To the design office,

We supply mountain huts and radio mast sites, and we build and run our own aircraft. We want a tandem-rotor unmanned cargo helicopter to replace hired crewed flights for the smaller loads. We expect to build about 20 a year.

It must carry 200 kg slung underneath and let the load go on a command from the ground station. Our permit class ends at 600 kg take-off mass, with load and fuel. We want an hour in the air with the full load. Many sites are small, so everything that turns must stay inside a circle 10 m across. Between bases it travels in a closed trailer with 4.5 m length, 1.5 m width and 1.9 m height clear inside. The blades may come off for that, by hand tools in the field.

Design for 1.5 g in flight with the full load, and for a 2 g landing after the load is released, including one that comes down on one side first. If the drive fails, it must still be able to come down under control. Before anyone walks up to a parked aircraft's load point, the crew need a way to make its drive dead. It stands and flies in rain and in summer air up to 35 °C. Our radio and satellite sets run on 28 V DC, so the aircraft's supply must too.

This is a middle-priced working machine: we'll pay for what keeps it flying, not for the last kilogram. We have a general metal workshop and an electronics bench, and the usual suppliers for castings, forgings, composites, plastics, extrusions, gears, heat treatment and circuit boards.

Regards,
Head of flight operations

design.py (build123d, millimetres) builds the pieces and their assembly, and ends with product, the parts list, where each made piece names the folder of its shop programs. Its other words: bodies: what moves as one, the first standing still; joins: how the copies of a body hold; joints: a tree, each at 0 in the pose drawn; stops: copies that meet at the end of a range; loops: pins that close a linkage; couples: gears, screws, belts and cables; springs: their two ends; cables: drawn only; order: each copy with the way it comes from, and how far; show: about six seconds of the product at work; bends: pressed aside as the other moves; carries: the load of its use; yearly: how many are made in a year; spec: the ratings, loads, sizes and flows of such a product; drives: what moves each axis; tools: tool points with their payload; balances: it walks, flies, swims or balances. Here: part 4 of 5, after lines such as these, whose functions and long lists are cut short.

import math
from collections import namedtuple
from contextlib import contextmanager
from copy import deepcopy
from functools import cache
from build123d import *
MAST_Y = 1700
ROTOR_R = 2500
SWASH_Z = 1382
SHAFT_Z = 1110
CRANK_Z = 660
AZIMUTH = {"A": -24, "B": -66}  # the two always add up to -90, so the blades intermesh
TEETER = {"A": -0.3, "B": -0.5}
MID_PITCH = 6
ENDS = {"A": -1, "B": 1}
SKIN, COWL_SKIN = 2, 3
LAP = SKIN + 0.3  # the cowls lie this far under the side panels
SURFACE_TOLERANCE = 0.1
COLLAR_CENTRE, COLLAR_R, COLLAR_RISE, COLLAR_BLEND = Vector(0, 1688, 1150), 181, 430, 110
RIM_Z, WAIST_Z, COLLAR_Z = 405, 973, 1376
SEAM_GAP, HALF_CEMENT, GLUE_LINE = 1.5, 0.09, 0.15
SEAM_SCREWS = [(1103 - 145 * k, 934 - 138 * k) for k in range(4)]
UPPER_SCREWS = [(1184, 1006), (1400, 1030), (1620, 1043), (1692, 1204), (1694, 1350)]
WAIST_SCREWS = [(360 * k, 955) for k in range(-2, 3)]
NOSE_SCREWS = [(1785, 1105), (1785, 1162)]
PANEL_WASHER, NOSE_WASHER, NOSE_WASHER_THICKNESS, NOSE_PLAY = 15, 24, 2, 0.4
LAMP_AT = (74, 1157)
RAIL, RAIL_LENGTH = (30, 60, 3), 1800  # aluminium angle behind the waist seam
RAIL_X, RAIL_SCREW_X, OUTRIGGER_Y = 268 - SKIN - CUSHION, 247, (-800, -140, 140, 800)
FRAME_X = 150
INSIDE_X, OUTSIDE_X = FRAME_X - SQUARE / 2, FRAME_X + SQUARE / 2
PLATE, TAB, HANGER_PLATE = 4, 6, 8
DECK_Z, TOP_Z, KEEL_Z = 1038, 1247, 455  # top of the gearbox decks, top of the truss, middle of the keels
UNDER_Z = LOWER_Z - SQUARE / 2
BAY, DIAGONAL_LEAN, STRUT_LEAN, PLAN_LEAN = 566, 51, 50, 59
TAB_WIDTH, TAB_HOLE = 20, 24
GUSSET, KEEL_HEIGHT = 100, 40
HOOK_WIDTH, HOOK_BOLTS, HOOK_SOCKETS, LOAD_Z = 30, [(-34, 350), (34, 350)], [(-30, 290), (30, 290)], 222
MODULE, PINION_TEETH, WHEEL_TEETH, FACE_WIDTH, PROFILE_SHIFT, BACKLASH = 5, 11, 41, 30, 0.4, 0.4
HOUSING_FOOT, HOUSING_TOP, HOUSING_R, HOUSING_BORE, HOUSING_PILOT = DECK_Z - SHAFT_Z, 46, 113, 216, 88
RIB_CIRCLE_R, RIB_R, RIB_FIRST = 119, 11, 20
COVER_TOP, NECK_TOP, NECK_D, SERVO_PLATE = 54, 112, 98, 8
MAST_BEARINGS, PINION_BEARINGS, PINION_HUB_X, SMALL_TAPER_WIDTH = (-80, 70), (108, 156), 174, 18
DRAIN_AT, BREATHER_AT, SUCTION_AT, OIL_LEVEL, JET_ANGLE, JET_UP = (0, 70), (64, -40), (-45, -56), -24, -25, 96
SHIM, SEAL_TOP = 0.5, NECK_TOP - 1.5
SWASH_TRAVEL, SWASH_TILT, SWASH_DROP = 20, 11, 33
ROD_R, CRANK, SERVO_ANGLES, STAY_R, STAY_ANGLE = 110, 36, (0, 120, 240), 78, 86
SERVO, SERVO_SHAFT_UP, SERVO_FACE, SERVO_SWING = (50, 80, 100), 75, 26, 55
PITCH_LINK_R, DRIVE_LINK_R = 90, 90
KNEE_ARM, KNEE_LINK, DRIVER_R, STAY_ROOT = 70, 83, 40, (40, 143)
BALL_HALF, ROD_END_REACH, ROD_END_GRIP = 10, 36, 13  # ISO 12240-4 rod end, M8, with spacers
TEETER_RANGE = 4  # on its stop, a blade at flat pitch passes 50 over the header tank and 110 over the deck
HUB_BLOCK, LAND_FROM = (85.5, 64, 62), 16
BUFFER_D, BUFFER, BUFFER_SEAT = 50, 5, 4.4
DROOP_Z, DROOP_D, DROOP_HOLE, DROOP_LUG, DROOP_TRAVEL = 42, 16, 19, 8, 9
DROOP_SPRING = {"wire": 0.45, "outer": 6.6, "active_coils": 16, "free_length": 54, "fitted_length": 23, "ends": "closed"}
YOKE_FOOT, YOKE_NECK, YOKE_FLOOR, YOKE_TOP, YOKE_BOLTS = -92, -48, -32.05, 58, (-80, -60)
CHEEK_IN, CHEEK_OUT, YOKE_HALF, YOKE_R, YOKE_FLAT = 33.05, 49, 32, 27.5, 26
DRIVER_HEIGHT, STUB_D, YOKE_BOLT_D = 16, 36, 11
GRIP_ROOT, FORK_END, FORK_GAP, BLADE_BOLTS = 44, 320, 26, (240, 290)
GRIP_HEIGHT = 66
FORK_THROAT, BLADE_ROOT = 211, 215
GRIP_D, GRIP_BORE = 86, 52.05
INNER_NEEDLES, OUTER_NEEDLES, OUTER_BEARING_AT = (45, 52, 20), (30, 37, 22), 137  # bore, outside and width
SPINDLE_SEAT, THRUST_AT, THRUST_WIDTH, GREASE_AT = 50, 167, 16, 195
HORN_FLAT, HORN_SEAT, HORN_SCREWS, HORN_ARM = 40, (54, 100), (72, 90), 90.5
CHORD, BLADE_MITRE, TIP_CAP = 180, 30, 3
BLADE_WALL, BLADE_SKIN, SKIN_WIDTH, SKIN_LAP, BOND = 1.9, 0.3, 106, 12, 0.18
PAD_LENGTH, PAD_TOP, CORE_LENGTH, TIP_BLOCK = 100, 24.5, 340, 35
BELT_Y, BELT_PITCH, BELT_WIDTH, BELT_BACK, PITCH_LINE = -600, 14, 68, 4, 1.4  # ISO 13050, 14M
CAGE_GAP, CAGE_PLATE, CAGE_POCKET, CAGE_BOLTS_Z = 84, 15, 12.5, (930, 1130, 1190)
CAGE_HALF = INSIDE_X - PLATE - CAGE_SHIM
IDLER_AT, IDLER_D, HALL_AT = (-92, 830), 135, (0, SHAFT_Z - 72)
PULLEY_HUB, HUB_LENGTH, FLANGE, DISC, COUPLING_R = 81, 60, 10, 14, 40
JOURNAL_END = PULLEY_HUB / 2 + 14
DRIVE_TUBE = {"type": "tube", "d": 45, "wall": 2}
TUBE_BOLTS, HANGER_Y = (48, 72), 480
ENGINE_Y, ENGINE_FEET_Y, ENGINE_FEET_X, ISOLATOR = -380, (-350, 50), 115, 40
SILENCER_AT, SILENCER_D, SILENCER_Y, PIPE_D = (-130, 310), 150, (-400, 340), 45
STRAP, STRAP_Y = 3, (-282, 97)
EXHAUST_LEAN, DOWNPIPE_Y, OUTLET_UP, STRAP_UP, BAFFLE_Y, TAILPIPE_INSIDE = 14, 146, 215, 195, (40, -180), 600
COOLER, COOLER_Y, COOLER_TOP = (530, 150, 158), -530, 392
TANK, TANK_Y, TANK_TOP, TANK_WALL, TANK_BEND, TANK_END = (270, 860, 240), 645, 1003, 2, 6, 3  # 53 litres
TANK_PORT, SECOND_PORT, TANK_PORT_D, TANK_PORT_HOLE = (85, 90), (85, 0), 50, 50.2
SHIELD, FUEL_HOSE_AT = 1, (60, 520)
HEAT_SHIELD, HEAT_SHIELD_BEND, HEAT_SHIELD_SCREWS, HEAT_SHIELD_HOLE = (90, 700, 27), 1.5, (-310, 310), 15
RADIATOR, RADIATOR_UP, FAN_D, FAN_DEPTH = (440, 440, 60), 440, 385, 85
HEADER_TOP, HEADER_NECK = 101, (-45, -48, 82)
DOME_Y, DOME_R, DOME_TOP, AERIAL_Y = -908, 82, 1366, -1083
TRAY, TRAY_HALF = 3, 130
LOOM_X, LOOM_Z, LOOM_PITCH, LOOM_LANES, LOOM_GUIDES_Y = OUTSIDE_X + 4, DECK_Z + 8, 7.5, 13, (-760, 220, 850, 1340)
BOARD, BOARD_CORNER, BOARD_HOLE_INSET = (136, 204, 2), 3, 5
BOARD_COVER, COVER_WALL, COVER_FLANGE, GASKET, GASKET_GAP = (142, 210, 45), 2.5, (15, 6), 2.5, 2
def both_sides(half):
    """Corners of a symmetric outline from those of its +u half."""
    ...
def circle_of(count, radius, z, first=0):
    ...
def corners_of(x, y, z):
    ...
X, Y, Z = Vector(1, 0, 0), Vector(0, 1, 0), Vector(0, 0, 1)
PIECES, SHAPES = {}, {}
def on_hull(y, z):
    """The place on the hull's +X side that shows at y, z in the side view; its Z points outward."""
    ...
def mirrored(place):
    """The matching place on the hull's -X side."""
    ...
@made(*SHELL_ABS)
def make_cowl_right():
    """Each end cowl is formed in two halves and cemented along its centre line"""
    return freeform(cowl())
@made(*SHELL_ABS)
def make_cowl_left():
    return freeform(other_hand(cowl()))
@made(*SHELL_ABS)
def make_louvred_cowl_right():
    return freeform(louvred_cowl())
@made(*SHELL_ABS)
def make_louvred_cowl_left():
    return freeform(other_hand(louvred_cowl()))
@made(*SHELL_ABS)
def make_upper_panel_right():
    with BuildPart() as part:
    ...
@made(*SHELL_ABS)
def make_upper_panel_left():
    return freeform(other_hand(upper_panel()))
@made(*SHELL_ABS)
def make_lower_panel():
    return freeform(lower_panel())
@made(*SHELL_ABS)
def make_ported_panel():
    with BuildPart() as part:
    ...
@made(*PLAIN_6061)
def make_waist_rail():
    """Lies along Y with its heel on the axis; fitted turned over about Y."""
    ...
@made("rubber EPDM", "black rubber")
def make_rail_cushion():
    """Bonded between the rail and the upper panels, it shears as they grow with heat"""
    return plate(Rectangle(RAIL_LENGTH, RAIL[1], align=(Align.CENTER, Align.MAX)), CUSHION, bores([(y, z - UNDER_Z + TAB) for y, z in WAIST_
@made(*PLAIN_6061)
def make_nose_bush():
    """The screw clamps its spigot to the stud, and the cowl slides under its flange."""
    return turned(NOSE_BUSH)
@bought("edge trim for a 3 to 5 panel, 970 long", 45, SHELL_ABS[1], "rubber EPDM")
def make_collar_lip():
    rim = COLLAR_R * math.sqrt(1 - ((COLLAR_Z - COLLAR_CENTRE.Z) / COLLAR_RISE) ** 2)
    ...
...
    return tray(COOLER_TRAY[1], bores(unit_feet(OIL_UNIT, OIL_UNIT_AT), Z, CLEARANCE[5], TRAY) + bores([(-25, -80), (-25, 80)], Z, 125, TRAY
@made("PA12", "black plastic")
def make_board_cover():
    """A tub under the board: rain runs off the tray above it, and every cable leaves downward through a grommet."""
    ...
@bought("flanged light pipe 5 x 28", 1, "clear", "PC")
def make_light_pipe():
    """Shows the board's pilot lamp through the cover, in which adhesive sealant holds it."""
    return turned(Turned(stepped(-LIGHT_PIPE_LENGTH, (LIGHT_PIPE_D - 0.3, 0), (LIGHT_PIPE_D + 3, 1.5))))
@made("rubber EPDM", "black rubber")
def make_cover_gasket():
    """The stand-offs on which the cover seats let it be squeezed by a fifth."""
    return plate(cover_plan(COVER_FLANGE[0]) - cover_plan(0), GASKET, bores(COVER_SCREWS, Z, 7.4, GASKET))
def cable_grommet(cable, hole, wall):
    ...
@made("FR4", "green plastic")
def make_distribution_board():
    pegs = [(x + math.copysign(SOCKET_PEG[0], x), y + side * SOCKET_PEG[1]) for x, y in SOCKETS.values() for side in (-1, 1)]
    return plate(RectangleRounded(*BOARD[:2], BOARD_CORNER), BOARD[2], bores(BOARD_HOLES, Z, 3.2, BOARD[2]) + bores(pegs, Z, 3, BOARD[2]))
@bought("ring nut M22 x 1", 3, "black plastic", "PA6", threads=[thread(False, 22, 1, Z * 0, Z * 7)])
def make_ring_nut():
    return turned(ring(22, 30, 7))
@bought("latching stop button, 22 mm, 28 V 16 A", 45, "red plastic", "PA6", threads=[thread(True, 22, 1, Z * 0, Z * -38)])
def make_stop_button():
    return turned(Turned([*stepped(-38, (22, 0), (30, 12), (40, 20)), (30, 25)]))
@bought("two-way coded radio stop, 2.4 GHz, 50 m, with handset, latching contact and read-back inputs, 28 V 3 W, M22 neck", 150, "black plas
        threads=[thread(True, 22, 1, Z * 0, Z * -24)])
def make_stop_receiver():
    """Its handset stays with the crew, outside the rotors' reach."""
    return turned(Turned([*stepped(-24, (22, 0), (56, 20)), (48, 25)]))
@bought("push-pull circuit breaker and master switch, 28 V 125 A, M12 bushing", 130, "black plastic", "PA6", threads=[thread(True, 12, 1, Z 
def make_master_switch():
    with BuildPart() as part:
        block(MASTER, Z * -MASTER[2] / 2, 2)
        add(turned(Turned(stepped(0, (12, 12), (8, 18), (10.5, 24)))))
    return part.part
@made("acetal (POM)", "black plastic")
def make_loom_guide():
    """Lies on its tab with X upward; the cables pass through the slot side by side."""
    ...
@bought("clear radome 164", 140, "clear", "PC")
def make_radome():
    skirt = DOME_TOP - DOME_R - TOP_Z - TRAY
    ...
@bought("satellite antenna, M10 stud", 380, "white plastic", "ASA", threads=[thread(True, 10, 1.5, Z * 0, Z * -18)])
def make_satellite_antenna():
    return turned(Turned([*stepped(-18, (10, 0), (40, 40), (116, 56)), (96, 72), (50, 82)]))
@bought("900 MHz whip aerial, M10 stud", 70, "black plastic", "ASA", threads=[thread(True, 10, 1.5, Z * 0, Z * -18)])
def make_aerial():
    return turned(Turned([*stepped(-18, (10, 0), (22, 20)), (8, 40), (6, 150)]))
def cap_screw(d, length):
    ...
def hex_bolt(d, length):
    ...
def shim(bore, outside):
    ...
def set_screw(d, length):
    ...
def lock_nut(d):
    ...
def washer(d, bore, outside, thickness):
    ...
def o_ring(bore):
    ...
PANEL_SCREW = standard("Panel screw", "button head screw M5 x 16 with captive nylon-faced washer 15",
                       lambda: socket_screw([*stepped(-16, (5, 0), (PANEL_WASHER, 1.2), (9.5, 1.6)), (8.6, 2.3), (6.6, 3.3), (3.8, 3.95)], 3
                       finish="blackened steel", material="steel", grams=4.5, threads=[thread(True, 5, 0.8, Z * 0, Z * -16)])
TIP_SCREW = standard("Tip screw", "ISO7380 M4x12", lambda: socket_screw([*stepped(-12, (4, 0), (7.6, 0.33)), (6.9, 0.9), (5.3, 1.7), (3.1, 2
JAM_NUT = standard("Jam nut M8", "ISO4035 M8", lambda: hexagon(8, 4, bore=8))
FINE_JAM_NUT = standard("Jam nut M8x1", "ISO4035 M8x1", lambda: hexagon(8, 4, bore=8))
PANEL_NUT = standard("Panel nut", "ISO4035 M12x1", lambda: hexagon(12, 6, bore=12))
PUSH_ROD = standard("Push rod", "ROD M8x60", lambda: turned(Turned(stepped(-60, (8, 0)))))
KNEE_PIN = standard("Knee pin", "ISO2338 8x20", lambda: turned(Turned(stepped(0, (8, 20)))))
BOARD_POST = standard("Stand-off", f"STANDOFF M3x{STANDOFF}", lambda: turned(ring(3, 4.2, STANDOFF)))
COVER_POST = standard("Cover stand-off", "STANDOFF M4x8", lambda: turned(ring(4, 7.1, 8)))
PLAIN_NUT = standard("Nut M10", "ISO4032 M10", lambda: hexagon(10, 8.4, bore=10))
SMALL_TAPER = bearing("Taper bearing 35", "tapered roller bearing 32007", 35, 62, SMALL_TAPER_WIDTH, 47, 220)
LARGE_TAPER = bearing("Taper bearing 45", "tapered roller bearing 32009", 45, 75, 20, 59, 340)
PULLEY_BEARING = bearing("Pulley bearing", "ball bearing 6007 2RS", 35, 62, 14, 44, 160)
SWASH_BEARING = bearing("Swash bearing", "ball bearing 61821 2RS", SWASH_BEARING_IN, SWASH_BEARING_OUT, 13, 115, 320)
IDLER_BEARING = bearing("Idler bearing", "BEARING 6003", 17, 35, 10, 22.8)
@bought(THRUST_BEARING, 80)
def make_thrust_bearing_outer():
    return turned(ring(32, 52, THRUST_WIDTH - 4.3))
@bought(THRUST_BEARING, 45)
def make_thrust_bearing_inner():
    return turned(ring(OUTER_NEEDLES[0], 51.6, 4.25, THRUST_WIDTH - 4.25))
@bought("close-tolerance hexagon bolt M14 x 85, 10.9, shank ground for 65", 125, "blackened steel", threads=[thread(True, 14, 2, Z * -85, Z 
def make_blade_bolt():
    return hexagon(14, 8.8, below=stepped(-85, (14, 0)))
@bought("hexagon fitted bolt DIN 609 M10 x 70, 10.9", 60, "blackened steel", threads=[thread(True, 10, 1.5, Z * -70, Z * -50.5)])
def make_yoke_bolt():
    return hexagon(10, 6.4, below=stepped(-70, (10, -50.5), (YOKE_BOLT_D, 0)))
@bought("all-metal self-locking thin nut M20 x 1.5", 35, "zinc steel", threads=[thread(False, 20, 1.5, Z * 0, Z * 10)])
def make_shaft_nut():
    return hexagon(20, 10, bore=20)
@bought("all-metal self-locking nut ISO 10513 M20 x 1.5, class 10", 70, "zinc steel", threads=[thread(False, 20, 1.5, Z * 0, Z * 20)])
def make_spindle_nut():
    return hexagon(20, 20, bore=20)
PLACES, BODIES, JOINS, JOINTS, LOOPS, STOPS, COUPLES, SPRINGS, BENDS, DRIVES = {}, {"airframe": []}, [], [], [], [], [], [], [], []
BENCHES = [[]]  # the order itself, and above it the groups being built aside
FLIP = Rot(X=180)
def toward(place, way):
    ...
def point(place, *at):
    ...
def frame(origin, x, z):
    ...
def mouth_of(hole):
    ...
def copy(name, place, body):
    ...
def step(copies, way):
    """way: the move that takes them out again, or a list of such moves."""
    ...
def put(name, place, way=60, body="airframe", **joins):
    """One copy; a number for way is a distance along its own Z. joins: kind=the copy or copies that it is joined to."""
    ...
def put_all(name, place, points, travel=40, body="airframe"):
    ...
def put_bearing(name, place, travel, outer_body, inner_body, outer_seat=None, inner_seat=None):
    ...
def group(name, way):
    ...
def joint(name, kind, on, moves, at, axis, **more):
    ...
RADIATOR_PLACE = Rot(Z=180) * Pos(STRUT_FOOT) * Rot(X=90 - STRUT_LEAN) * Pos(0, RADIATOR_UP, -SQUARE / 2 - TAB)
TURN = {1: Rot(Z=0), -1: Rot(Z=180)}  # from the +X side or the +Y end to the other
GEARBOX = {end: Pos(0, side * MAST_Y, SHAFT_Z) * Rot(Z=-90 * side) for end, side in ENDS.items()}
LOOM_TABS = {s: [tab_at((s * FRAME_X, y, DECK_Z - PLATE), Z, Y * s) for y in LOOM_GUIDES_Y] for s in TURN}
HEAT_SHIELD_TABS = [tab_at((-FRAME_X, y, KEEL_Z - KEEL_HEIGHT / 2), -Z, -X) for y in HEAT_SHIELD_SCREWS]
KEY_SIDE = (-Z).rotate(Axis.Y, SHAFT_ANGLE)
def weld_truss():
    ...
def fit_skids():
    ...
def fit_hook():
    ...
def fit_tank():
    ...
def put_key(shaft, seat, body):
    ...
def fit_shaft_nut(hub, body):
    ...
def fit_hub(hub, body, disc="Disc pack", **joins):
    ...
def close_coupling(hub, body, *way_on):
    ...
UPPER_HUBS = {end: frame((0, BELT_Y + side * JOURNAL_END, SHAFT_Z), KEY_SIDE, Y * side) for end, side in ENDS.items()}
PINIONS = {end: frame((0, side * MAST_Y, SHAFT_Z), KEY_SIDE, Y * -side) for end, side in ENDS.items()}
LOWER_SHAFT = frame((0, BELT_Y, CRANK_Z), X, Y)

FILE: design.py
def fit_belt_stage():
    middle, idler = Pos(0, BELT_Y, SHAFT_Z), frame((IDLER_AT[0], BELT_Y, IDLER_AT[1]), X, Y)
    plates = [middle * turn * frame(Y * (CAGE_GAP / 2 + CAGE_PLATE), X, -Y) for turn in (TURN[-1], TURN[1])]
    shafts = {"crankshaft": (LOWER_SHAFT, "Small pulley"), "upper shaft": (frame(middle.position, KEY_SIDE, Y), "Large pulley")}
    with group("belt stage", Z * 750):
        first, pulleys, spindles = put("Cage plate", plates[0]), {}, {}
        for body, (place, name) in shafts.items():
            rings = put_bearing(PULLEY_BEARING, place * Pos(Z=-JOURNAL_END), 40, "airframe", body, first)
            spindles[body] = put("Pulley shaft", place, 150, body, press=rings[1])
            put("Pulley spacer", place * FLIP, -200, body)
            put_key(place, PULLEY_SHAFT_KEYS[0], body)
            pulleys[body] = put(name, place, 200, body)
            put("Pulley spacer", place, 200, body)
        belt = copy("Belt", middle * Rot(X=90), "airframe")
        BENCHES[-1].append({"put": [belt], "in_place": "wound"})  # the endless belt is slipped over both pulleys
        with group("second cage plate", Y * 150):
            second = put("Cage plate", plates[1])
            for body, (place, _) in shafts.items():
                put_bearing(PULLEY_BEARING, place * FLIP * Pos(Z=-JOURNAL_END), 40, "airframe", body, second, spindles[body])
        put("Speed pickup", plates[0] * Pos(0, HALL_AT[1] - SHAFT_Z) * FLIP)
        for hub in UPPER_HUBS.values():
            fit_hub(hub, "upper shaft")
        fit_hub(LOWER_SHAFT * Pos(Z=JOURNAL_END), "crankshaft", "Elastic disc")
        put("End collar", LOWER_SHAFT * FLIP * Pos(Z=JOURNAL_END), 100, "crankshaft")
        fit_shaft_nut(LOWER_SHAFT * FLIP * Pos(Z=JOURNAL_END), "crankshaft")
    for turn in TURN.values():
        for s in TURN:
            put("Cage shim", Pos(0, BELT_Y) * turn * frame((CAGE_HALF, s * CAGE_PLATE_Y, 0), Z, X), Z * 360)
        put_all(cap_screw(8, 16), Pos(0, BELT_Y) * turn * frame(X * INSIDE_X, Y, X), both_sides([(CAGE_PLATE_Y, z) for z in CAGE_BOLTS_Z]))
    with group("idler", X * -300):
        spindle = put("Idler spindle", idler)
        rings = put_bearing(IDLER_BEARING, idler * FLIP * Pos(Z=29), 30, "idler", "airframe", inner_seat=spindle)
        roller = put("Idler", idler, 100, "idler", press=rings[0])
        put_bearing(IDLER_BEARING, idler * Pos(Z=29), 30, "idler", "airframe", roller, spindle)
    for turn in (FLIP, Pos()):
        put(washer(10, 10.5, 20, 2), idler * turn * Pos(Z=CAGE_GAP / 2 + CAGE_PLATE), 30)
        put(cap_screw(10, 30), idler * turn * Pos(Z=CAGE_GAP / 2 + CAGE_PLATE + 2))
    for s in TURN:  # the jack screws push the idler into the belt
        jack = frame((0, BELT_Y + s * CAGE_PLATE_Y, IDLER_AT[1]), Z, -X)
        with group(f"jack {s:+}", X * -80):
            put(hex_bolt(8, 50), jack * Pos(Z=5 + 50 - IDLER_AT[0]))
            put(JAM_NUT, jack * Pos(Z=CAGE_HALF), -50)
    header = Pos(0, BELT_Y, TOP_Z + 2)
    put("Header tank", header)
    put_all(hex_bolt(6, 16), header * Pos(Z=5), HEADER_FEET, 18)
    put("Pressure cap", header * Pos(*HEADER_NECK))

    joint("engine", "hinge", "airframe", "crankshaft", LOWER_SHAFT.position, Y)
    joint("upper shaft", "hinge", "airframe", "upper shaft", middle.position, Y)
    joint("idler", "hinge", "airframe", "idler", idler.position, Y)
    COUPLES.append({"follows": "upper shaft", "drive": "engine", "between": [pulleys["upper shaft"], pulleys["crankshaft"]], "belt": belt})
    COUPLES.append({"follows": "idler", "drive": "engine", "between": [roller, pulleys["crankshaft"]], "belt": belt, "crossed": True})  # it runs on the belt's back


def fit_engine():
    feet = [(x, y) for x in (-ENGINE_FEET_X, ENGINE_FEET_X) for y in ENGINE_FEET_Y]
    put_all("Isolator", Pos(Z=BEARER_Z + 6), feet)
    put_all(cap_screw(10, 20), Pos(Z=BEARER_Z) * Rot(Y=180), feet)
    output = frame(ENGINE_ORIGIN, X, -Y)
    with group("engine", [Y * 20, Z * 20, X * -800]):
        unit = [copy("Engine", Pos(ENGINE_ORIGIN), "airframe"), copy("Crankshaft", output, "crankshaft")]
        step(unit, Z)
        put("Clutch", output, 80, "crankshaft", press=unit[1])  # splined and bolted on; its two halves are drawn engaged, as one
    DRIVES.append({"joint": "engine", "by": unit, "rated": 172, "peak": 180, "speed": 5500 * 6})
    for x, y in feet:
        put(cap_screw(10, 25), Pos(x, y, ENGINE_FOOT_Z + 12), [Z * 26, X * 6 * x])
    close_coupling(LOWER_SHAFT * Pos(Z=JOURNAL_END), "crankshaft")

    station = lambda y: EXHAUST.location * Pos(Z=y)
    flange = station(DOWNPIPE_Y) * frame(X * (OUTLET_UP - PLATE), Z, X)
    with group("silencer", Z * -300):
        shell = put("Silencer drum", station(SILENCER_Y[0]))
        with group("baffles", Y * 700):
            pipe = put("Tailpipe", station(SILENCER_Y[1] - TAILPIPE_INSIDE) * Rot(Z=-90 - EXHAUST_LEAN))
            put("Silencer outlet", station(SILENCER_Y[1]), -650, weld=[pipe, shell])
            for y in BAFFLE_Y:
                put("Silencer baffle", station(y), -350, weld=pipe)
        for y in STRAP_Y[::-1]:
            put("Silencer strap", station(y - STRAP / 2), -550, weld=shell)
        put("Silencer end", station(SILENCER_Y[0]) * FLIP, weld=shell)
        put("Exhaust flange", flange, weld=put("Downpipe", flange * Pos(Z=2 - DOWNPIPE_LENGTH), 100, weld=shell))
    for y, side in STRAP_SEATS:
        head = station(y) * (Pos() if side > 0 else FLIP) * Pos(Z=STRAP)
        put_all(hex_bolt(8, 16), head, [(STRAP_UP, s * STRAP_BOLT) for s in TURN], [Y * side * 17, EXHAUST.x_dir * -80, X * 500])
    put_all(hex_bolt(8, 16), flange * FLIP, [(0, EXHAUST_STUD), (0, -EXHAUST_STUD)], [EXHAUST.x_dir * -30, Y * 45, X * 120, Z * -400])
    put("Heat shield", Pos(-FRAME_X, 0, KEEL_Z - KEEL_HEIGHT / 2 - TAB_HOLE - HEAT_SHIELD_HOLE), X * -100)
    for tab in HEAT_SHIELD_TABS:
        put(cap_screw(6, 8), tab * Pos(TAB_HOLE, 0, -SHIELD) * FLIP)
    put("Oil cooler", Pos(COOLER_ORIGIN), -120)
    for tab in COOLER_TABS:
        put(hex_bolt(6, 10), tab * Pos(TAB_HOLE, 0, -4) * FLIP, 11)
    put("Radiator", RADIATOR_PLACE, -150)
    put_all(cap_screw(6, 10), RADIATOR_PLACE * Pos(Z=-4) * FLIP, RADIATOR_EARS)


def fit_drive_shaft(end):
    body, length = "upper shaft", TUBE_LENGTH[end]
    start = UPPER_HUBS[end] * Pos(Z=HUB_LENGTH + DISC + FLANGE) * Rot(Z=180)
    with group(f"drive shaft {end}", toward(start, Z * (length + 600))):
        shaft = put("Long drive tube" if end == "B" else "Short drive tube", start, body=body)
        if end == "B":
            hanger = Pos(0, HANGER_Y, SHAFT_Z)
            rings = [copy("Hanger outer", hanger, "airframe"), copy("Hanger inner", hanger * Rot(X=90), body)]
            step(rings, Y * 1100)
            JOINS.append([rings[1], shaft, "clamp"])
        for place in (start, start * Pos(Z=length) * FLIP):
            put("Tube flange", place, -120, body, glue=shaft)
            put_all(cap_screw(8, 55), place * frame(Y * DRIVE_TUBE["d"] / 2, Z, Y), [(z,) for z in TUBE_BOLTS], 70, body)
            put_all(lock_nut(8), place * frame(Y * -DRIVE_TUBE["d"] / 2, Z, -Y), [(z,) for z in TUBE_BOLTS], 30, body)
    close_coupling(UPPER_HUBS[end], body, toward(UPPER_HUBS[end], Z * 100), Z * 400)
    if end == "B":
        put_all(cap_screw(8, 16), Pos(0, HANGER_Y, SHAFT_Z - HANGER_DROP + 8), HANGER_FEET)


def mast_place(end):
    return Pos(0, ENDS[end] * MAST_Y, SHAFT_Z) * Rot(Z=AZIMUTH[end])


def fit_gearbox(end):
    box, mast, body, pinion = GEARBOX[end], mast_place(end), f"mast {end}", PINIONS[end]
    nose, (lower, upper) = box * frame((0, 0, 0), Y, X), (box * Pos(Z=z) for z in MAST_BEARINGS)
    with group(f"gearbox {end}", [toward(box, X * -11), Z * 400]):
        housing = put("Gearbox housing", box)
        put("Drain plug", box * Pos(*DRAIN_AT, HOUSING_FOOT) * FLIP)
        put("Sight glass", box * mouth_of(SIGHT_PORT), 20)
        put("Suction nipple", box * mouth_of(SUCTION_PORT), 20)
        put(shim(50, 62), box * Pos(Z=MAST_BEARINGS[0] - SHIM), 150)  # sets the backlash
        put(f"{SMALL_TAPER} outer", lower, 150, press=housing)
        with group(body, Z * 150):  # the cones are pressed onto the mast on the bench, so no press force passes through rollers
            shaft = put("Mast", mast, body=body)
            put(f"{SMALL_TAPER} inner", lower, -30, body, press=shaft)
            wheel = put("Bevel wheel", mast * Rot(Z=WHEEL_PHASE) * FLIP, -500, body)
            put_all(cap_screw(10, 25), mast, circle_of(6, WHEEL_SCREW_R, WHEEL_WEB, WHEEL_PHASE), 120, body)
            put(f"{LARGE_TAPER} inner", upper, 400, body, press=shaft)
        with group(f"cover {end}", Z * 420):
            cover = put("Gearbox cover", box)
            put(shim(60, 75), box * Pos(Z=MAST_BEARINGS[1] + 20), -80)  # sets 0.1 of preload, which the housing gives up as it warms to 75 C
            put(f"{LARGE_TAPER} outer", upper, -80, press=cover)
            put("Lip seal", box * Pos(Z=SEAL_TOP) * FLIP, -30, press=cover)
            put(o_ring(212), box * Pos(Z=41.85), -20)
        with group(f"pinion {end}", toward(nose, Z * 100)):
            cartridge = put("Pinion cartridge", nose)
            _, cone = put_bearing(SMALL_TAPER, nose * Pos(Z=PINION_BEARINGS[0]), -50, "airframe", "upper shaft", cartridge)
            put(o_ring(72), nose * Pos(Z=121.35), -30)
            put(shim(35, 45), nose * Pos(Z=PINION_BEARINGS[0] - SHIM), -30, "upper shaft")  # sets the contact pattern
            gear = put("Bevel pinion", pinion, -180, "upper shaft", press=cone)
            put("Pinion spacer", nose * Pos(Z=PINION_BEARINGS[0] + SMALL_TAPER_WIDTH), 130, "upper shaft")
            put(shim(35, 45), nose * Pos(Z=PINION_BEARINGS[1] - SHIM), 100, "upper shaft")  # sets the preload
            _, cone = put_bearing(SMALL_TAPER, nose * Pos(Z=PINION_BEARINGS[1]), 100, "airframe", "upper shaft", cartridge, gear)
            put("Lip seal", nose * Pos(Z=186) * FLIP, -80, press=cartridge)
        put_all(cap_screw(6, 20), nose * Pos(Z=10), CARTRIDGE_SCREWS)
        fit_hub(pinion * Pos(Z=PINION_HUB_X), "upper shaft", glue=cone)  # flange sealant keeps the oil from the keyway
    put_all(cap_screw(10, 20), box * Pos(Z=HOUSING_FOOT - PLATE) * FLIP, [(x, -y) for x, y in GEARBOX_FEET])
    close_coupling(pinion * Pos(Z=PINION_HUB_X), "upper shaft")
    joint(body, "hinge", "airframe", body, box.position, Z)
    COUPLES.append({"follows": body, "drive": "upper shaft", "ratio": -ENDS[end] * PINION_TEETH / WHEEL_TEETH, "between": [wheel, gear]})


def screw_on_rod_end(at, other, axis, body, ball_body, fine=False):
    """A rod end at one end of a link that runs to other; axis is that of the screw through its ball."""
    along, (nut, kind) = (other - at).normalized(), (FINE_JAM_NUT, "Fine rod end") if fine else (JAM_NUT, "Rod end")
    put(nut, Plane(at + along * ROD_END_REACH, z_dir=along).location, -30, body)
    step([copy(kind, frame(at, along, axis - along * axis.dot(along)), body), copy(f"{kind} ball", Plane(at, z_dir=axis).location, ball_body)], along * -30)


def bolt_rod_end(at, axis, body):
    put(cap_screw(8, 35), Plane(at + axis * BALL_HALF, z_dir=axis).location, 36, body)


ROD_SWING = {"tilt": [-13, 13], "lean": [-13, 13], "turn": [-70, 70]}


def fit_rod(name, piece, rise, outward, lower, upper):
    """An upright link between two rod ends, each given as (centre, axis, body)."""
    with group(name, outward * 30):
        put(piece, Plane((lower[0] + upper[0]) / 2, z_dir=upper[0] - lower[0]).location * Pos(Z=rise), body=name)
        for (at, axis, body), other, fine in ((lower, upper, False), (upper, lower, piece == "Pitch link")):
            screw_on_rod_end(at, other[0], axis, name, body, fine)
    for rod_end in (lower, upper):
        bolt_rod_end(*rod_end)
    joint(name, "ball", lower[2], name, *lower[:2], range=ROD_SWING)
    LOOPS.append({"type": "ball", "between": [name, upper[2]], "at": tuple(upper[0]), "axis": tuple(upper[1])})


def fit_knee(name, place, root, ball, root_body, ring_body):
    """A knee link in the XZ plane of place: it lets a swash ring slide and tilt, but not turn."""
    root, ball, axis = point(place, root[0], 0, root[1]), point(place, ball[0], 0, ball[1]), toward(place, -Y)
    span = (ball - root).length
    bend = math.copysign(math.degrees(math.acos((KNEE_ARM ** 2 + span ** 2 - KNEE_LINK ** 2) / (2 * KNEE_ARM * span))), root.Z - ball.Z)
    knee = root + (ball - root).normalized().rotate(Axis((0, 0, 0), axis), bend) * KNEE_ARM
    with group(name, toward(place, X * 40)):
        arm = put("Knee arm", frame(root, knee - root, axis), body=f"{name} arm")
        put("Knee link", frame(knee, ball - knee, axis), (knee - root) / 2, f"{name} link")
        put(KNEE_PIN, Plane(knee - axis * 10, z_dir=axis).location, 22, f"{name} arm", press=arm)
        screw_on_rod_end(ball, knee, axis, f"{name} link", ring_body)
    put(KNEE_PIN, Plane(root - axis * 10, z_dir=axis).location, [axis * 22, toward(place, X * 250)], f"{name} arm", press=arm)
    bolt_rod_end(ball, axis, ring_body)
    joint(f"{name} arm", "hinge", root_body, f"{name} arm", root, axis, range=[-30, 30])
    joint(f"{name} link", "hinge", f"{name} arm", f"{name} link", knee, axis, range=[-40, 40])
    LOOPS.append({"type": "ball", "between": [f"{name} link", ring_body], "at": tuple(ball), "axis": tuple(axis)})


def fit_controls(end):
    box, mast = GEARBOX[end], mast_place(end)
    slider, fixed, turning = f"swash ball {end}", f"fixed ring {end}", f"turning ring {end}"
    floor, swash = box * Pos(Z=COVER_TOP + SERVO_PLATE), box * Pos(Z=SWASH_UP)
    put("Servo plate", box * Pos(Z=COVER_TOP), 400)
    put_all(cap_screw(8, 30), floor, circle_of(6, RIB_CIRCLE_R, 0, RIB_FIRST))
    put("Breather", box * Pos(*BREATHER_AT, COVER_TOP))
    put("Oil jet", box * mouth_of(JET_PORT), 20)
    sleeve = put("Guide sleeve", box, 350)
    put_all(cap_screw(5, 20), box, circle_of(4, SLEEVE_SCREW_R, NECK_TOP + 10, SLEEVE_SCREW_FIRST))
    stay = box * Rot(Z=STAY_ANGLE)
    put(JAM_NUT, stay * Pos(STAY_ROOT[0], 0, NECK_TOP + 10))
    put("Stay eye", stay * frame((STAY_ROOT[0], 0, STAY_ROOT[1]), -Z, Y), Z * 40)
    shafts = [floor * place * frame((0, BALL_HALF + CRANK_THICKNESS, SERVO_SHAFT_UP), X, -Y) for place in SERVO_PLACES]
    for k, (place, shaft) in enumerate(zip(SERVO_PLACES, shafts), 1):
        name = f"servo {end}{k}"
        unit = [copy("Servo", floor * place, "airframe"), copy("Servo output", shaft, name)]
        step(unit, Z * 200)
        put_all(cap_screw(5, 12), floor * place * Pos(Z=5), SERVO_FEET)
        put("Servo crank", shaft, 15, name, clamp=unit[1])
        put("Crank washer", shaft * Pos(Z=CRANK_THICKNESS), 15, name)
        put(cap_screw(6, 12), shaft * Pos(Z=CRANK_THICKNESS + 1.6), 15, name)
        put(cap_screw(5, 20), shaft * frame(PINCH_AT, X, Y), 25, name)
        joint(name, "hinge", "airframe", name, shaft.position, toward(shaft, Z), range=[-SERVO_SWING, SERVO_SWING])
        DRIVES.append({"joint": name, "by": unit, "rated": 32, "peak": 60, "speed": 200})

    with group(f"swashplate {end}", Z * 250):
        hub = put("Fixed ring", swash, body=fixed)
        socket, ball = copy("Swash socket", swash, fixed), copy("Swash ball", swash, slider)
        step([socket, ball], Z * 60)
        JOINS.append([socket, hub, "press"])
        with group(turning, Z * 60):
            spun = mast * Pos(Z=SWASH_UP)
            put_bearing(SWASH_BEARING, spun * Pos(Z=-6.5), -40, turning, fixed, put("Turning ring", spun, body=turning), hub)
            put("Swash retainer", spun, -30, turning)
            put_all(cap_screw(4, 12), spun * FLIP, circle_of(4, RETAINER_SCREW_R, 13, -RETAINER_SCREW_FIRST), 30, turning)
        put("Swash cap", swash, 40, fixed)
        put_all(cap_screw(3, 10), swash, circle_of(4, CAP_SCREW_R, CAP_TOP), 30, fixed)
    stop = put("Stop ring", swash * Pos(Z=SLIDE_STOP), 150)
    joint(f"collective {end}", "slide", "airframe", slider, swash.position, Z, range=[-SWASH_TRAVEL, SWASH_TRAVEL])
    STOPS.extend({"joint": f"collective {end}", "at": s * SWASH_TRAVEL, "between": [ball, other]} for s, other in ((-1, sleeve), (1, stop)))
    joint(f"cyclic {end}", "ball", slider, fixed, swash.position, Z, range={"tilt": [-SWASH_TILT, SWASH_TILT], "lean": [-SWASH_TILT, SWASH_TILT], "turn": [-2, 2]})
    joint(turning, "hinge", fixed, turning, swash.position, Z)
    fit_knee(f"stay {end}", stay, STAY_ROOT, (STAY_R, SWASH_UP - SWASH_DROP), "airframe", fixed)
    for k, shaft in enumerate(shafts, 1):
        foot, axis = point(shaft, CRANK, 0, CRANK_THICKNESS + BALL_HALF), toward(shaft, Z)
        fit_rod(f"push rod {end}{k}", PUSH_ROD, 30, axis, (foot, axis, f"servo {end}{k}"), (Vector(foot.X, foot.Y, SWASH_Z - SWASH_DROP), axis, fixed))


def hub_place(end):
    return mast_place(end) * Pos(Z=HEAD_UP) * Rot(Y=TEETER[end])


def grip_places(end):
    """For each blade: X along its span, Y toward its leading edge. Rotor A turns anticlockwise from above"""
    return {f"{end}{k}": hub_place(end) * turn * Rot(X=MID_PITCH if end == "A" else 180 - MID_PITCH) for k, turn in enumerate(TURN.values(), 1)}


SPANWISE = frame((0, 0, 0), -Z, X)


def fit_droop_stop(end, head, yoke):
    name, body, axis = f"droop stop {end}", f"mast {end}", head * frame(Z * DROOP_Z, X, Y)
    tail = axis * Pos(Z=-CHEEK_OUT - DROOP_TRAVEL)
    plunger, spring = put("Droop plunger", axis, 40, name), put("Droop spring", tail, -30, body)
    stem = put(cap_screw(5, 90), tail * FLIP, 100, name)
    joint(name, "slide", body, name, point(axis, 0, 0, CHEEK_IN), toward(axis, Z), range=[0, DROOP_TRAVEL])
    STOPS.extend({"joint": name, "at": at, "between": [meets, yoke]} for at, meets in ((0, plunger), (DROOP_TRAVEL, stem)))
    SPRINGS.append({"copy": spring, "from": [body, tuple(point(tail, 0, 0, DROOP_SPRING["fitted_length"]))], "to": [name, tuple(tail.position)]})
    return name

def fit_head(end):
    mast, hub, body, rocking, turning = mast_place(end), hub_place(end), f"mast {end}", f"hub {end}", f"turning ring {end}"
    head, collar = mast * Pos(Z=HEAD_UP), STUB_FOOT + DRIVER_HEIGHT / 2
    put("Swash driver", mast * Pos(Z=collar), 100, body)
    put(set_screw(6, 12), mast * frame((0, YOKE_FLAT, collar), X, Y), 20, body)  # its tip enters the mast and keeps the swashplate in phase
    yoke = put("Yoke", head, 100, body)
    put_all("Yoke bolt", head * frame(Y * YOKE_FLAT, Z, Y), [(z,) for z in YOKE_BOLTS], 80, body)
    put_all(lock_nut(10), head * frame(Y * -YOKE_FLAT, Z, -Y), [(z,) for z in YOKE_BOLTS], 30, body)
    for k, turn in enumerate(TURN.values(), 1):
        fit_knee(f"drive {end}{k}", mast * turn, (DRIVER_R, collar), (DRIVE_LINK_R, SWASH_UP), body, turning)
    pad = put("Teeter stop", head * Pos(Z=YOKE_FLOOR - BUFFER_SEAT), 120, body, glue=yoke)
    centre = put("Hub block", hub, Z * 120, rocking)
    put("Spindle", hub * SPANWISE, 270, rocking)
    for turn in TURN.values():
        put("Thrust washer", head * turn * frame(Y * (CHEEK_IN - 1), X, Y), Z * 100, body)
        put("Needle bearing", head * turn * frame(Y * CHEEK_IN, X, Y), 30, body, press=yoke)
    pin = hub * frame((0, 0, 0), X, Y)
    put("Thrust washer", pin * Pos(Z=PIN_HALF - 1.05), 30, rocking)
    put("Teeter pin", pin, 130, rocking, press=centre)
    for name, at in (("Thrust washer", PIN_HALF - 1.05), ("Pin washer", PIN_HALF), (lock_nut(10), PIN_HALF + 2.5)):
        put(name, pin * FLIP * Pos(Z=at), 30, rocking)
    put("Head cap", head * Pos(Z=YOKE_TOP), 30, body)
    put_all(cap_screw(5, 16), head, corners_of(*HEAD_CAP_SCREWS, YOKE_TOP + 6.5), 30, body)
    droop = fit_droop_stop(end, head, yoke)
    limits = [s * TEETER_RANGE - TEETER[end] for s in (-1, 1)]
    joint(f"teeter {end}", "hinge", body, rocking, hub.position, toward(hub, Y), range=limits, holds_by="load", after={droop: DROOP_TRAVEL})
    STOPS.extend({"joint": f"teeter {end}", "at": at, "between": [centre, yoke]} for at in limits)
    BENDS.append([pad, centre])
    for name, place in grip_places(end).items():
        span, feathering = place * SPANWISE, f"blade {name}"
        put("Grip washer", span * Pos(Z=HUB_BLOCK[0] / 2), 180, rocking)
        with group(f"grip {name}", toward(span, Z * 180)):
            grip = put("Grip", span, body=feathering)
            put("Grip bearing", span * Pos(Z=OUTER_BEARING_AT), -130, feathering, press=grip)
            put("Root bearing", span * Pos(Z=GRIP_ROOT), -30, feathering, press=grip)
            put("Grease nipple", span * frame((0, -GRIP_D / 2, GREASE_AT), X, -Y), 20, feathering)
            put("Pitch horn", place, toward(place, Y * 30), feathering)
            put_all(cap_screw(6, 20), place * frame(Y * (HORN_FLAT + 10), X, Y), [(x,) for x in HORN_SCREWS], 30, feathering)
        put_bearing("Thrust bearing", span * Pos(Z=THRUST_AT), 170, feathering, rocking)
        put("Grip spacer", span * Pos(Z=SPACER_AT), 150, rocking)
        put("Spindle nut", span * Pos(Z=NUT_AT), 150, rocking)
        put("Grip seal", span * Pos(Z=FORK_THROAT + 0.5), 130, feathering, press=grip)
        joint(f"pitch {name}", "hinge", rocking, feathering, point(span, 0, 0, 100), toward(span, Z * -ENDS[end]), range=[-10 - MID_PITCH, 22 - MID_PITCH])
        top = point(place, 0, HORN_ARM, 0)
        outward = max((toward(mast, Y * s) for s in TURN), key=toward(place, Y).dot)
        fit_rod(f"pitch link {name}", "Pitch link", 0, outward, (point(mast, 0, 0, SWASH_UP) + outward * PITCH_LINK_R, outward.cross(Z), turning), (top, toward(place, -X), feathering))


def fit_blades(end):
    hand, kind = -ENDS[end], "Anticlockwise" if end == "A" else "Clockwise"
    for name, place in grip_places(end).items():
        body, section = f"blade {name}", place * frame((0, 0, 0), Y, X * hand) * Pos(Y=-BLADE_LIFT)
        root, outboard = section * Pos(Z=hand * sum(BLADE_BOLTS) / 2), section * (Pos() if hand > 0 else FLIP)
        with group(body, toward(place, X * 200)):
            spar = put(f"{kind} blade", section, body=body)
            put("Nose rod", outboard * Pos(NOSE_ROD_CENTRE[0], hand * NOSE_ROD_CENTRE[1], BLADE_ROOT), -ROTOR_R, body, glue=spar)
            put("Root core", root * Pos(Z=hand * CORE_OFFSET), -hand * (CORE_LENGTH + 40), body, glue=spar)
            put("Tip block", section * Pos(Z=hand * (BLADE_TIP - TIP_BLOCK / 2)), hand * 60, body, glue=spar)
            foam = put(f"{kind} foam", section, toward(section, X * -30), body, glue=spar)
            for side, pad in ((1, "Upper root pad"), (-1, "Lower root pad")):
                skin = frame(on_skin(side, 0, BLADE_SKIN if side == hand else 0), skin_way(side), skin_way(side).cross(Z * hand))
                put("Blade skin", section * skin, toward(section, Y * side * 30), body, glue=[spar, foam])
                put(pad, root, toward(root, Y * side * 30), body, glue=spar)
            put_all(set_screw(10, 20), outboard, [(x, hand * y, BLADE_TIP) for x, y in TRIM_WEIGHTS], 30, body)
            put("Tip cap", section * Pos(Z=hand * (ROTOR_R - TIP_CAP / 2) - TIP_CAP / 2), hand * 30, body)
            put_all(TIP_SCREW, outboard, [(x, hand * y, ROTOR_R) for x, y in TIP_SCREWS], 20, body)
        upright = place * frame((0, 0, 0), X, Z * hand)
        put_all("Blade bolt", upright * FLIP, [(x, 0, GRIP_HEIGHT / 2) for x in BLADE_BOLTS], 100, body)
        put_all(lock_nut(14), upright, [(x, 0, GRIP_HEIGHT / 2) for x in BLADE_BOLTS], 40, body)


TOP_DECK, SHELF_DECK, POWER_DECK = Pos(0, TOP_TRAY[0], TOP_Z + TRAY), Pos(0, SHELF[0], TOP_Z + TRAY), Pos(0, POWER_TRAY[0], UNDER_Z + TRAY)
COOLER_DECK = Pos(0, COOLER_TRAY[0], UNDER_Z + TRAY) * TURN[-1]
OIL_UNITS = {"A": POWER_DECK * Pos(*OIL_UNIT_AT), "B": COOLER_DECK * Pos(*OIL_UNIT_AT)}
UNDER_POWER_DECK = POWER_DECK * UNDER_TRAY.location


def fit_electrics():
    under = Pos(Z=-TRAY)

    def bolt_down(deck, feet):
        put_all(cap_screw(5, 14), deck * Pos(Z=4), feet, 16)
        put_all(lock_nut(5), deck * under * FLIP, [(x, -y) for x, y, _ in feet], 16)

    with group("power tray", Z * -250):
        sheet = put("Power tray", POWER_DECK * under)
        for post, places in ((BOARD_POST, BOARD_HOLES), (COVER_POST, COVER_SCREWS)):
            for at in places:
                put(post, UNDER_POWER_DECK * Pos(*at), -20, press=sheet)
        for name, size, at in (("Battery", BATTERY, BATTERY_AT), ("Oil unit", OIL_UNIT, OIL_UNIT_AT)):
            put(name, POWER_DECK * Pos(*at))
            bolt_down(POWER_DECK, unit_feet(size, at))
        put("Distribution board", UNDER_POWER_DECK * Pos(Z=STANDOFF))
        put_all(cap_screw(3, 10), UNDER_POWER_DECK * Pos(Z=STANDOFF + BOARD[2]), BOARD_HOLES)
        put("Cover gasket", UNDER_POWER_DECK * Pos(Z=TRAY))
        lid = UNDER_POWER_DECK * Pos(Z=TRAY + GASKET_GAP)
        tub = put("Board cover", lid)
        for at, cable in COVER_GROMMETS:
            put(cable_grommet(cable, cable + 6, COVER_WALL), lid * Pos(*at, BOARD_COVER[2]), 20, snap=tub)
        put("Light pipe", lid * Pos(*PILOT_AT, BOARD_COVER[2] + COVER_WALL), 40, glue=tub)
        put_all(cap_screw(4, 10), lid * Pos(Z=COVER_FLANGE[1]), COVER_SCREWS, 60)
    with group("cooler tray", Z * -250):
        put("Cooler tray", COOLER_DECK * under)
        put("Oil unit", OIL_UNITS["B"])
        bolt_down(COOLER_DECK, unit_feet(OIL_UNIT, OIL_UNIT_AT))
    for deck, (_, length) in ((POWER_DECK, POWER_TRAY), (COOLER_DECK, COOLER_TRAY)):
        put_all(cap_screw(6, 10), deck * under * FLIP, corners_of(TRAY_SCREW_X, length / 2 - 60, 0))
    with group("avionics", Z * 80):
        sheet = put("Top tray", TOP_DECK * under)
        for at in CABLE_WAYS:
            put(cable_grommet(44, 50, TRAY), TOP_DECK * under * Pos(*at), 20, snap=sheet)
        for name, at in (("Stop button", STOP_AT), ("Stop receiver", RECEIVER_AT)):
            put(name, TOP_DECK * Pos(*at))
            put("Ring nut", TOP_DECK * Pos(*at) * under * FLIP, 40)
        for name, size, at in (("Flight computer", COMPUTER, COMPUTER_AT), ("Radio", RADIO, RADIO_AT)):
            put(name, TOP_DECK * Pos(*at))
            bolt_down(TOP_DECK, unit_feet(size, at))
    with group("aerials", Z * 80):
        put("Aerial shelf", SHELF_DECK * under)
        for name, at in (("Satellite antenna", DOME_AT), ("Aerial", AERIAL_AT)):
            put(name, SHELF_DECK * Pos(at))
            put(lock_nut(10), SHELF_DECK * Pos(at) * under * FLIP)
        put("Radome", SHELF_DECK * Pos(DOME_AT), 120)
        bolt_down(SHELF_DECK * Pos(DOME_AT), DOME_SCREWS)
        put("Master switch", SHELF_DECK * Pos(*MASTER_AT) * under, -40)
        put(PANEL_NUT, SHELF_DECK * Pos(*MASTER_AT), 40)
    for deck, (_, length) in ((TOP_DECK, TOP_TRAY), (SHELF_DECK, SHELF)):
        put_all(cap_screw(6, 10), deck, corners_of(TRAY_SCREW_X, length / 2 - 60, 0))
    for tab in LOOM_TABS[1] + LOOM_TABS[-1]:
        put("Loom guide", tab * Pos(Z=-4), toward(tab, Y * -60))
        put(hex_bolt(6, 10), tab * Pos(TAB_HOLE, 0, -4) * FLIP, 15)


def fit_shell():
    both = lambda points: [place for at in points for place in (on_hull(*at), mirrored(on_hull(*at)))]
    cowls = {1: "Cowl", -1: "Louvred cowl"}
    for end, kind in cowls.items():
        with group(kind.lower(), Y * end * 1500):
            halves = [put(f"{kind} right", TURN[end])]
            halves.append(put(f"{kind} left", TURN[end], X * -end * 50, glue=halves))
            for k, place in enumerate(both(SEAM_SCREWS + UPPER_SCREWS)):
                outward, straight = toward(place, Z), Z if place.position.Z > TOP_Z else Y  # the plates lie the way in which the wall curves least
                seat = frame(point(place, 0, 0, -LAP - COWL_SKIN - GLUE_LINE), straight - outward * straight.dot(outward), outward)
                put("Nut plate", TURN[end] * seat, -20, glue=halves[k % 2])
        for place in both(NOSE_SCREWS):
            put("Nose bush", TURN[end] * place * Pos(Z=SURFACE_TOLERANCE - LAP), 20)
            put(PANEL_SCREW, TURN[end] * place * Pos(Z=SURFACE_TOLERANCE - LAP + NOSE_WASHER_THICKNESS), 20)
    for s, turn in TURN.items():
        with group(f"upper side {s:+}", X * s * 400):
            rail = put("Waist rail", turn * Pos(RAIL_X, 0, UNDER_Z - TAB) * Rot(Y=180))
            for at in WAIST_SCREWS:
                put("Nut plate", turn * frame((RAIL_X - RAIL[2] - GLUE_LINE, *at), Y, X), -20, glue=rail)
            cushion = put("Rail cushion", turn * frame((RAIL_X, 0, UNDER_Z - TAB), Y, X), glue=rail)
            right = put("Upper panel right", turn, X * s * 50, glue=cushion)
            put("Upper panel left", TURN[-s], X * s * 50, glue=[cushion, right])
            put("Side lamp", turn * on_hull(*LAMP_AT))
            put(PANEL_NUT, turn * on_hull(*LAMP_AT) * Pos(Z=-SKIN - SURFACE_TOLERANCE) * FLIP, 30)
        put_all(cap_screw(6, 10), turn * Pos(RAIL_SCREW_X, 0, UNDER_Z - TAB - RAIL[2]) * FLIP, [(0, y) for y in OUTRIGGER_Y], [Z * -80, X * s * 300])
        put("Lower panel" if s > 0 else "Ported panel", turn, X * s * 200)
    for turn in TURN.values():
        for place in both(SEAM_SCREWS + UPPER_SCREWS) + [on_hull(*at) for at in WAIST_SCREWS]:
            put(PANEL_SCREW, turn * place, 20)
    for end, kind in cowls.items():
        lip = copy("Collar lip", Pos(0, end * COLLAR_CENTRE.Y, COLLAR_Z), "airframe")
        BENCHES[-1].append({"put": [lip], "in_place": "wound"})  # a strip off the roll, laid round the rim
        JOINS.extend([lip, f"{kind} {half}-1", "glue"] for half in ("right", "left"))
    with group("air filter", X * -60):
        cone = put("Air filter", frame(INLET_END, Y, -X), press="Engine-1")
        put("Filter clip", frame(INLET_END + X * 12, -Z, -X), -30, clamp=cone)


weld_truss()
fit_skids()
fit_hook()
fit_tank()
fit_belt_stage()
fit_engine()
for fit in (fit_drive_shaft, fit_gearbox, fit_controls, fit_head):
    for rotor in ENDS:
        fit(rotor)
fit_electrics()
fit_shell()
for rotor in ENDS:
    fit_blades(rotor)


# ================================================================ cables and hoses
def route(d, *corners, finish="black rubber"):
    """A cable or hose on the airframe, with its corners rounded."""
    corners = [Vector(c) for c in corners]
    through = [(corners[0], corners[1] - corners[0])]
    for k, (a, p, b) in enumerate(zip(corners, corners[1:], corners[2:])):
        back = min(5 * d, (p - a).length * (0.48 if k else 0.96), (b - p).length * (0.48 if k < len(corners) - 3 else 0.96))
        through += [(p - (p - a).normalized() * back, p - a), (p + (b - p).normalized() * back, b - p)]
    through.append((corners[-1], corners[-1] - corners[-2]))
    return {"d": d, "finish": finish, "through": [["airframe", tuple(at), tuple(way.normalized())] for at, way in through]}


def loom(lane, *stations):
    """Points along the looms that are tied to the outside of the truss; the lane's sign gives the side."""
    return [(math.copysign(LOOM_X, lane), y, LOOM_Z + LOOM_PITCH * (abs(lane) - 1)) for y in stations]


def below_board(socket, drop=95):
    """From a socket or terminal of the distribution board, down through its grommet."""
    return [point(UNDER_POWER_DECK, *(SOCKETS | TERMINALS)[socket], down) for down in (STANDOFF + BOARD[2], drop)]


def from_board(socket, lane, onward=True):
    """From the board, out under the longeron and up to a lane."""
    start, x, y = below_board(socket, 85 + 2 * abs(lane)), math.copysign(LOOM_X + 14, lane), POWER_TRAY[0] - 75 + 18 * abs(lane)
    return [*start, (x, y, start[1].Z), (x, y, loom(lane, y)[0][2]), *loom(lane, y + 90) * onward]


def drop(lane, y, z):
    """Leaves a lane and hangs down outside the longeron."""
    x = math.copysign(LOOM_X + 14, lane)
    return [*loom(lane, y - 90), (x, y, loom(lane, y)[0][2]), (x, y, z)]


def computer_port(end, port):
    x, z = COMPUTER_PORTS[port]
    return point(TOP_DECK * Pos(*COMPUTER_AT), x, ENDS[end] * (COMPUTER[1] / 2 + 12), z)


def from_computer(end, port, lane):
    """From the computer's face that looks toward that end, down past or through the top tray, and out through the truss to a lane."""
    start = computer_port(end, port)
    y = CABLE_SLOT_Y + (start.Z - TOP_Z - 30) / 3 if end == "B" else TOP_Z - 300 - start.Z
    out = loom(lane, y)[0]
    return [start, (start.X, y, start.Z), (start.X, y, 1205), (math.copysign(100, lane), y, out[2]), out]


def to_servo(end, k, lane, socket):
    """From a lane, round the gearbox to one of a servo's two sockets."""
    leads = {1: [(175, 66, 97), (215, 100, 20)], 2: [(-130, 93, 97), (-75, 165, 97), (20, 182, 60)], 3: [(-16, -160, 97), (-16, -186, 30), (60, -182, -10)]}[k]
    rise = SERVO_SOCKETS[socket] - SERVO_SOCKETS["power"]
    return [*loom(lane, ENDS[end] * (1455 if k == 1 else 1540)), *[point(GEARBOX[end], *p) + rise for p in leads[::-1]],
            point(GEARBOX[end] * Pos(Z=COVER_TOP + SERVO_PLATE) * SERVO_PLACES[k - 1], *SERVO_SOCKETS[socket])]


def to_oil_unit(end, port, lead):
    at, along = OIL_UNIT_PORTS[port]
    return [point(OIL_UNITS[end], *(Vector(at) + along * out)) for out in (12 + lead, 12)]


def oil_hose(d, end, port, hole, lead):
    return route(d, *[point(GEARBOX[end] * mouth_of(hole), 0, 0, NIPPLE_LENGTH + out) for out in (0, lead)], *to_oil_unit(end, port, min(lead, 52)))


def to_hook(lane, y, socket):
    return [*drop(lane, y, 400), *[(HOOK_WIDTH / 2 + out, *HOOK_SOCKETS[socket]) for out in (80, 12)]]


def lamp_cable(name, lane, turn):
    back = turn * on_hull(*LAMP_AT)
    return route(6, *from_board(name, lane), *loom(lane, back.position.Y - 90), point(back, 0, 0, -70), point(back, 0, 0, -22))


def from_battery(pole, rise):
    return [point(POWER_DECK * Pos(*BATTERY_AT), 0, BATTERY_POLES[pole], BATTERY[2] + 12 + up) for up in (0, rise)]


PUMP = Vector(-TANK_PORT[0], TANK_Y + TANK_PORT[1], TANK_TOP - TANK[2] - 110)
SENDER = Vector(-SECOND_PORT[0], TANK_Y + SECOND_PORT[1], TANK_TOP + 38)
MASTER_POLES = [point(SHELF_DECK * Pos(*MASTER_AT), 0, -MASTER[1] / 2, -TRAY - 40), point(SHELF_DECK * Pos(*MASTER_AT), MASTER[0] / 2, 0, -TRAY - 44)]
RADIO_PORTS = [point(TOP_DECK * Pos(*RADIO_AT), *at) for at in ((-RADIO_AT[0], -RADIO[1] / 2 - 12, 16), (-RADIO[0] / 2 - 12, 0, 20))]
# For each servo: the lane of its supply, and the computer's port and the lane of its signal.
SERVO_WAYS = {("A", 1): (-2, 5, -10), ("A", 2): (-1, 6, -11), ("A", 3): (1, 9, 8), ("B", 1): (2, 9, 8), ("B", 2): (3, 8, 9), ("B", 3): (-3, 5, -10)}
RED = "red plastic"
# Supply: a 28 V bus on the distribution board, fed by the engine's 100 A generator (100 A fuse); the battery floats on it through the master switch (125 A breaker).
#   six servos, 5 A rated and 9.4 A peak, 15 A fuses, straight from the bus; each has its driver and encoder, and a serial line of its own from the flight computer
#   flight computer, 1.5 A, by two feeds of 5 A fuses; it feeds and reads the radio, the satellite antenna, the speed pickup and the fuel level sender
#   engine control unit, 4 A, 10 A fuse, on a two-node CAN line that is terminated in both units; two fuel pumps, 2.2 A, 5 A fuses; each behind a normally closed relay
#   radiator fan, 21.5 A, 30 A fuse; oil cooler fans, 6.4 A, 10 A fuse; both with their own drivers and thermostats
#   two gearbox oil units, 2.5 A, 5 A fuses, with their senders wired to the computer; cargo hook, 5 A while it opens, 7.5 A fuse, released by the computer; two lamps, 2 A fuses
#   stop button, 2 A fuse: pressed, it pulls the three relays, which cut ignition and fuel and so the rotors' drive. The servos stay live, so a stopped engine leaves an autorotation.
#   stop receiver, 0.1 A, fed by the flight computer only while the rotors stand; its latching contact lies across the button's, and the stop cable brings back the state of the three relays' outputs
# Starter: 150 A from the battery, behind its protection, switched by the engine's solenoid; it returns by the generator's minus lead.
# The stop button lies under the rotors, so the receiver's handset makes a parked aircraft safe first; while they turn, the engine is stopped by radio, over CAN.
# But for battery and generator, both leads of a circuit are drawn as one cable, without its plugs, clips and the ties at every guide and diagonal
CABLES = [
    *[route(7, *from_board(f"servo {end}{k}", lane, end == "B"), *to_servo(end, k, lane, "power")) for (end, k), (lane, _, _) in SERVO_WAYS.items()],
    *[route(5, *from_computer(end, port, lane), *to_servo(end, k, lane, "signal")) for (end, k), (_, port, lane) in SERVO_WAYS.items()],
    route(10, *from_battery("plus", 53), MASTER_POLES[0] - Y * 60, MASTER_POLES[0], finish=RED),
    route(10, MASTER_POLES[1], MASTER_POLES[1] + X * 42, (120, -1090, 1100), (120, -1090, 970), *below_board("battery +", 125)[::-1], finish=RED),
    route(10, *from_battery("minus", 36), (-100, -1090, 1190), (-100, -1090, 970), *below_board("battery -", 138)[::-1]),
    route(11, *from_battery("starter", 40), (110, -1300, 1194), (110, -1190, 1180), *loom(13, -1110), *drop(13, 55, 935), (70, 55, 935), (70, 55, CRANK_Z + 172), finish=RED),
    *[route(10, *from_board(f"generator {pole}", lane), *drop(lane, y, 940), (x, 115, 940), (x, 115, CRANK_Z + 73.5), finish=finish)
      for pole, lane, y, x, finish in (("+", 11.5, 80, 15, RED), ("-", 10, 105, -15, "black rubber"))],
    route(7, *from_board("engine", -5), *drop(-5, -185, CRANK_Z + 225), (-65, -185, CRANK_Z + 225)),
    route(5, *from_computer("A", 3, 1)[:-1], (110, -319, CRANK_Z + 225), (110, -185, CRANK_Z + 225), (65, -185, CRANK_Z + 225)),
    *[route(6, *from_board(name, lane), *drop(lane, PUMP.Y + aside, PUMP.Z + up), PUMP + (-38, 0, up)) for name, lane, aside, up in (("pump 1", -6, 10, 64), ("pump 2", -7, -10, 58))],
    route(5, *from_computer("B", 1, -12), *loom(-12, BAY), SENDER + Z * 85, SENDER),
    route(7, *below_board("radiator fan", 150), *[point(RADIATOR_PLACE, 0, y, -RADIATOR[2] - FAN_DEPTH - out) for y, out in ((230, 30), (0, 30), (0, 0))]),
    route(6, *from_board("oil fans", 1), *drop(1, -430, 470), (LOOM_X + 14, -480, 450), (LOOM_X + 14, -480, COOLER_TOP - 6)),
    route(6, *below_board("gearbox A"), (104, -1100, 975), *to_oil_unit("A", "power", 143)),
    route(6, *from_board("gearbox B", -4), *loom(-4, 2 * BAY - 15), *to_oil_unit("B", "power", 80)),
    route(4, *from_computer("A", 8, 9), *loom(9, 15 - 2 * BAY), *to_oil_unit("A", "signal", 80)),
    route(4, *from_computer("B", 6, -11), *loom(-11, 2 * BAY - 15), *to_oil_unit("B", "signal", 80)),
    route(6, *from_board("hook", 5), *to_hook(5, 175, 0)),
    route(5, *from_computer("B", 4, 6), *to_hook(6, 190, 1)),
    *[route(6, *from_board(name, lane), *from_computer("A", port, lane)[::-1]) for name, port, lane in (("computer 1", 1, -8), ("computer 2", 4, 6))],
    route(6, *from_board("stop", 7), *loom(7, BAY / 2), (90, BAY / 2, 1150), (*STOP_AT, 1170), point(TOP_DECK, *STOP_AT, -38)),
    route(5, *[point(TOP_DECK, STOP_AT[0] + 6, y, -down) for y, down in ((STOP_AT[1] + 4, 38), (STOP_AT[1] + 4, 58), (RECEIVER_AT[1], 58), (RECEIVER_AT[1], 24))]),
    route(5, computer_port("B", 3), (26, 34, 1266), (39, CABLE_SLOT_Y, 1220), (39, RECEIVER_AT[1], 1200), *[point(TOP_DECK, RECEIVER_AT[0] - 6, RECEIVER_AT[1], -down) for down in (50, 24)]),
    lamp_cable("lamp +", 4, TURN[1]), lamp_cable("lamp -", -9, TURN[-1]),
    route(5, *from_computer("A", 0, -2), *loom(-2, -830), (-100, -830, 1075), (0, -730, HALL_AT[1]), (0, BELT_Y - 81, HALL_AT[1])),
    route(5, *from_computer("A", 7, -12), *loom(-12, -880), (0, DOME_Y, 1185), (0, DOME_Y, TOP_Z - 15)),
    route(5, RADIO_PORTS[1], RADIO_PORTS[1] - X * 37, (-115, -304, RADIO_PORTS[1].Z), (-115, *loom(-13, -304)[0][1:]), *loom(-13, -304, -905), (-100, -915, 1160),
          (0, AERIAL_Y, 1185), (0, AERIAL_Y, TOP_Z - 15)),
    route(6, computer_port("B", 2), RADIO_PORTS[0]),
    route(12, PUMP, PUMP - Z * 52, *[(FUEL_HOSE_AT[0], y, FUEL_HOSE_AT[1]) for y in (600, 135)], (130, 135, 640), (130, 135, 855), (130, 20, 855), (50, 20, 855),
          (50, -40, 855)),  # fuel, on the side away from the exhaust
    route(10, (50, BELT_Y + 55, 1268), (50, -490, 1268), (80, -460, 1150), (80, -460, 900), (30, -355, 860), (30, -355, CRANK_Z + 125)),  # coolant vent
    *[route(22, point(RADIATOR_PLACE, -s * 200, -90, 0), point(RADIATOR_PLACE, -s * 200, -90, 100), (s * 225, -640, 770), (s * 200, -470, 680), (s * 200, -329, 680)) for s in TURN],
    *[route(14, (s * 105, -475, COOLER_TOP - 6), (s * 105, -475, 520), (s * 190, -370, 600), (s * 90, -355, 600)) for s in TURN],  # engine oil
    *[oil_hose(d, end, *way) for end in ENDS for d, *way in ((14, "suction", SUCTION_PORT, 25), (10, "pressure", JET_PORT, 100))],
]


def servos(collective_a, collective_b, roll_a=0, roll_b=0):
    """Crank angles for a collective and a sideways cyclic on each rotor."""
    demands = {"A": (collective_a, roll_a), "B": (collective_b, -roll_b)}
    return {f"servo {end}{k}": round(lift + roll * math.sin(math.radians(angle))) for end, (lift, roll) in demands.items() for k, angle in enumerate(SERVO_ANGLES, 1)}

def copies(name):
    shape = SHAPES[name]()
    return [place * shape for place in PLACES[name]]


if __name__ == "__main__":
    assembly = Compound(children=[
        *copies("Cross tube"),  # Cross tube
        *copies("Lower longeron"),  # Lower longeron
        *copies("Plan brace"),  # Plan brace
        *copies("Hanger plate"),  # Hanger plate
        *copies("Deck"),  # Deck
        *copies("End diagonal"),  # End diagonal
        *copies("Diagonal"),  # Diagonal
        *copies("Upper longeron"),  # Upper longeron
        *copies("Post"),  # Post
        *copies("Strut"),  # Strut
        *copies("Nose post"),  # Nose post
        *copies("Lower nose stud"),  # Lower nose stud
        *copies("Stud disc"),  # Stud disc
        *copies("Upper nose stud"),  # Upper nose stud
        *copies("Cross beam"),  # Cross beam
        *copies("Leg bracket"),  # Leg bracket
        *copies("Keel"),  # Keel
        *copies("Gusset"),  # Gusset
        *copies("Cage cheek"),  # Cage cheek
        *copies("Outrigger"),  # Outrigger
        *copies("Tab"),  # Tab
        *copies("Hook beam"),  # Hook beam
        *copies("Cargo lug"),  # Cargo lug
        *copies("Engine bearer"),  # Engine bearer
        *copies("Skid"),  # Skid
        *copies("Leg right"),  # Leg right
        *copies("Leg socket"),  # Leg socket
        *copies("Leg left"),  # Leg left
        *copies("Skid plug"),  # Skid plug
        *copies("Leg shim"),  # Leg shim
        *copies("Screw M10x60"),  # Screw M10x60
        *copies("Lock nut M10"),  # Lock nut M10
        *copies("Cargo hook"),  # Cargo hook
        *copies("Nut M10"),  # Nut M10
        *copies("Hook shield"),  # Hook shield
        *copies("Fire shield"),  # Fire shield
        *copies("Screw M6x8"),  # Screw M6x8
        *copies("Grommet"),  # Grommet
        *copies("Tank half"),  # Tank half
        *copies("Tank baffle"),  # Tank baffle
        *copies("Flap valve"),  # Flap valve
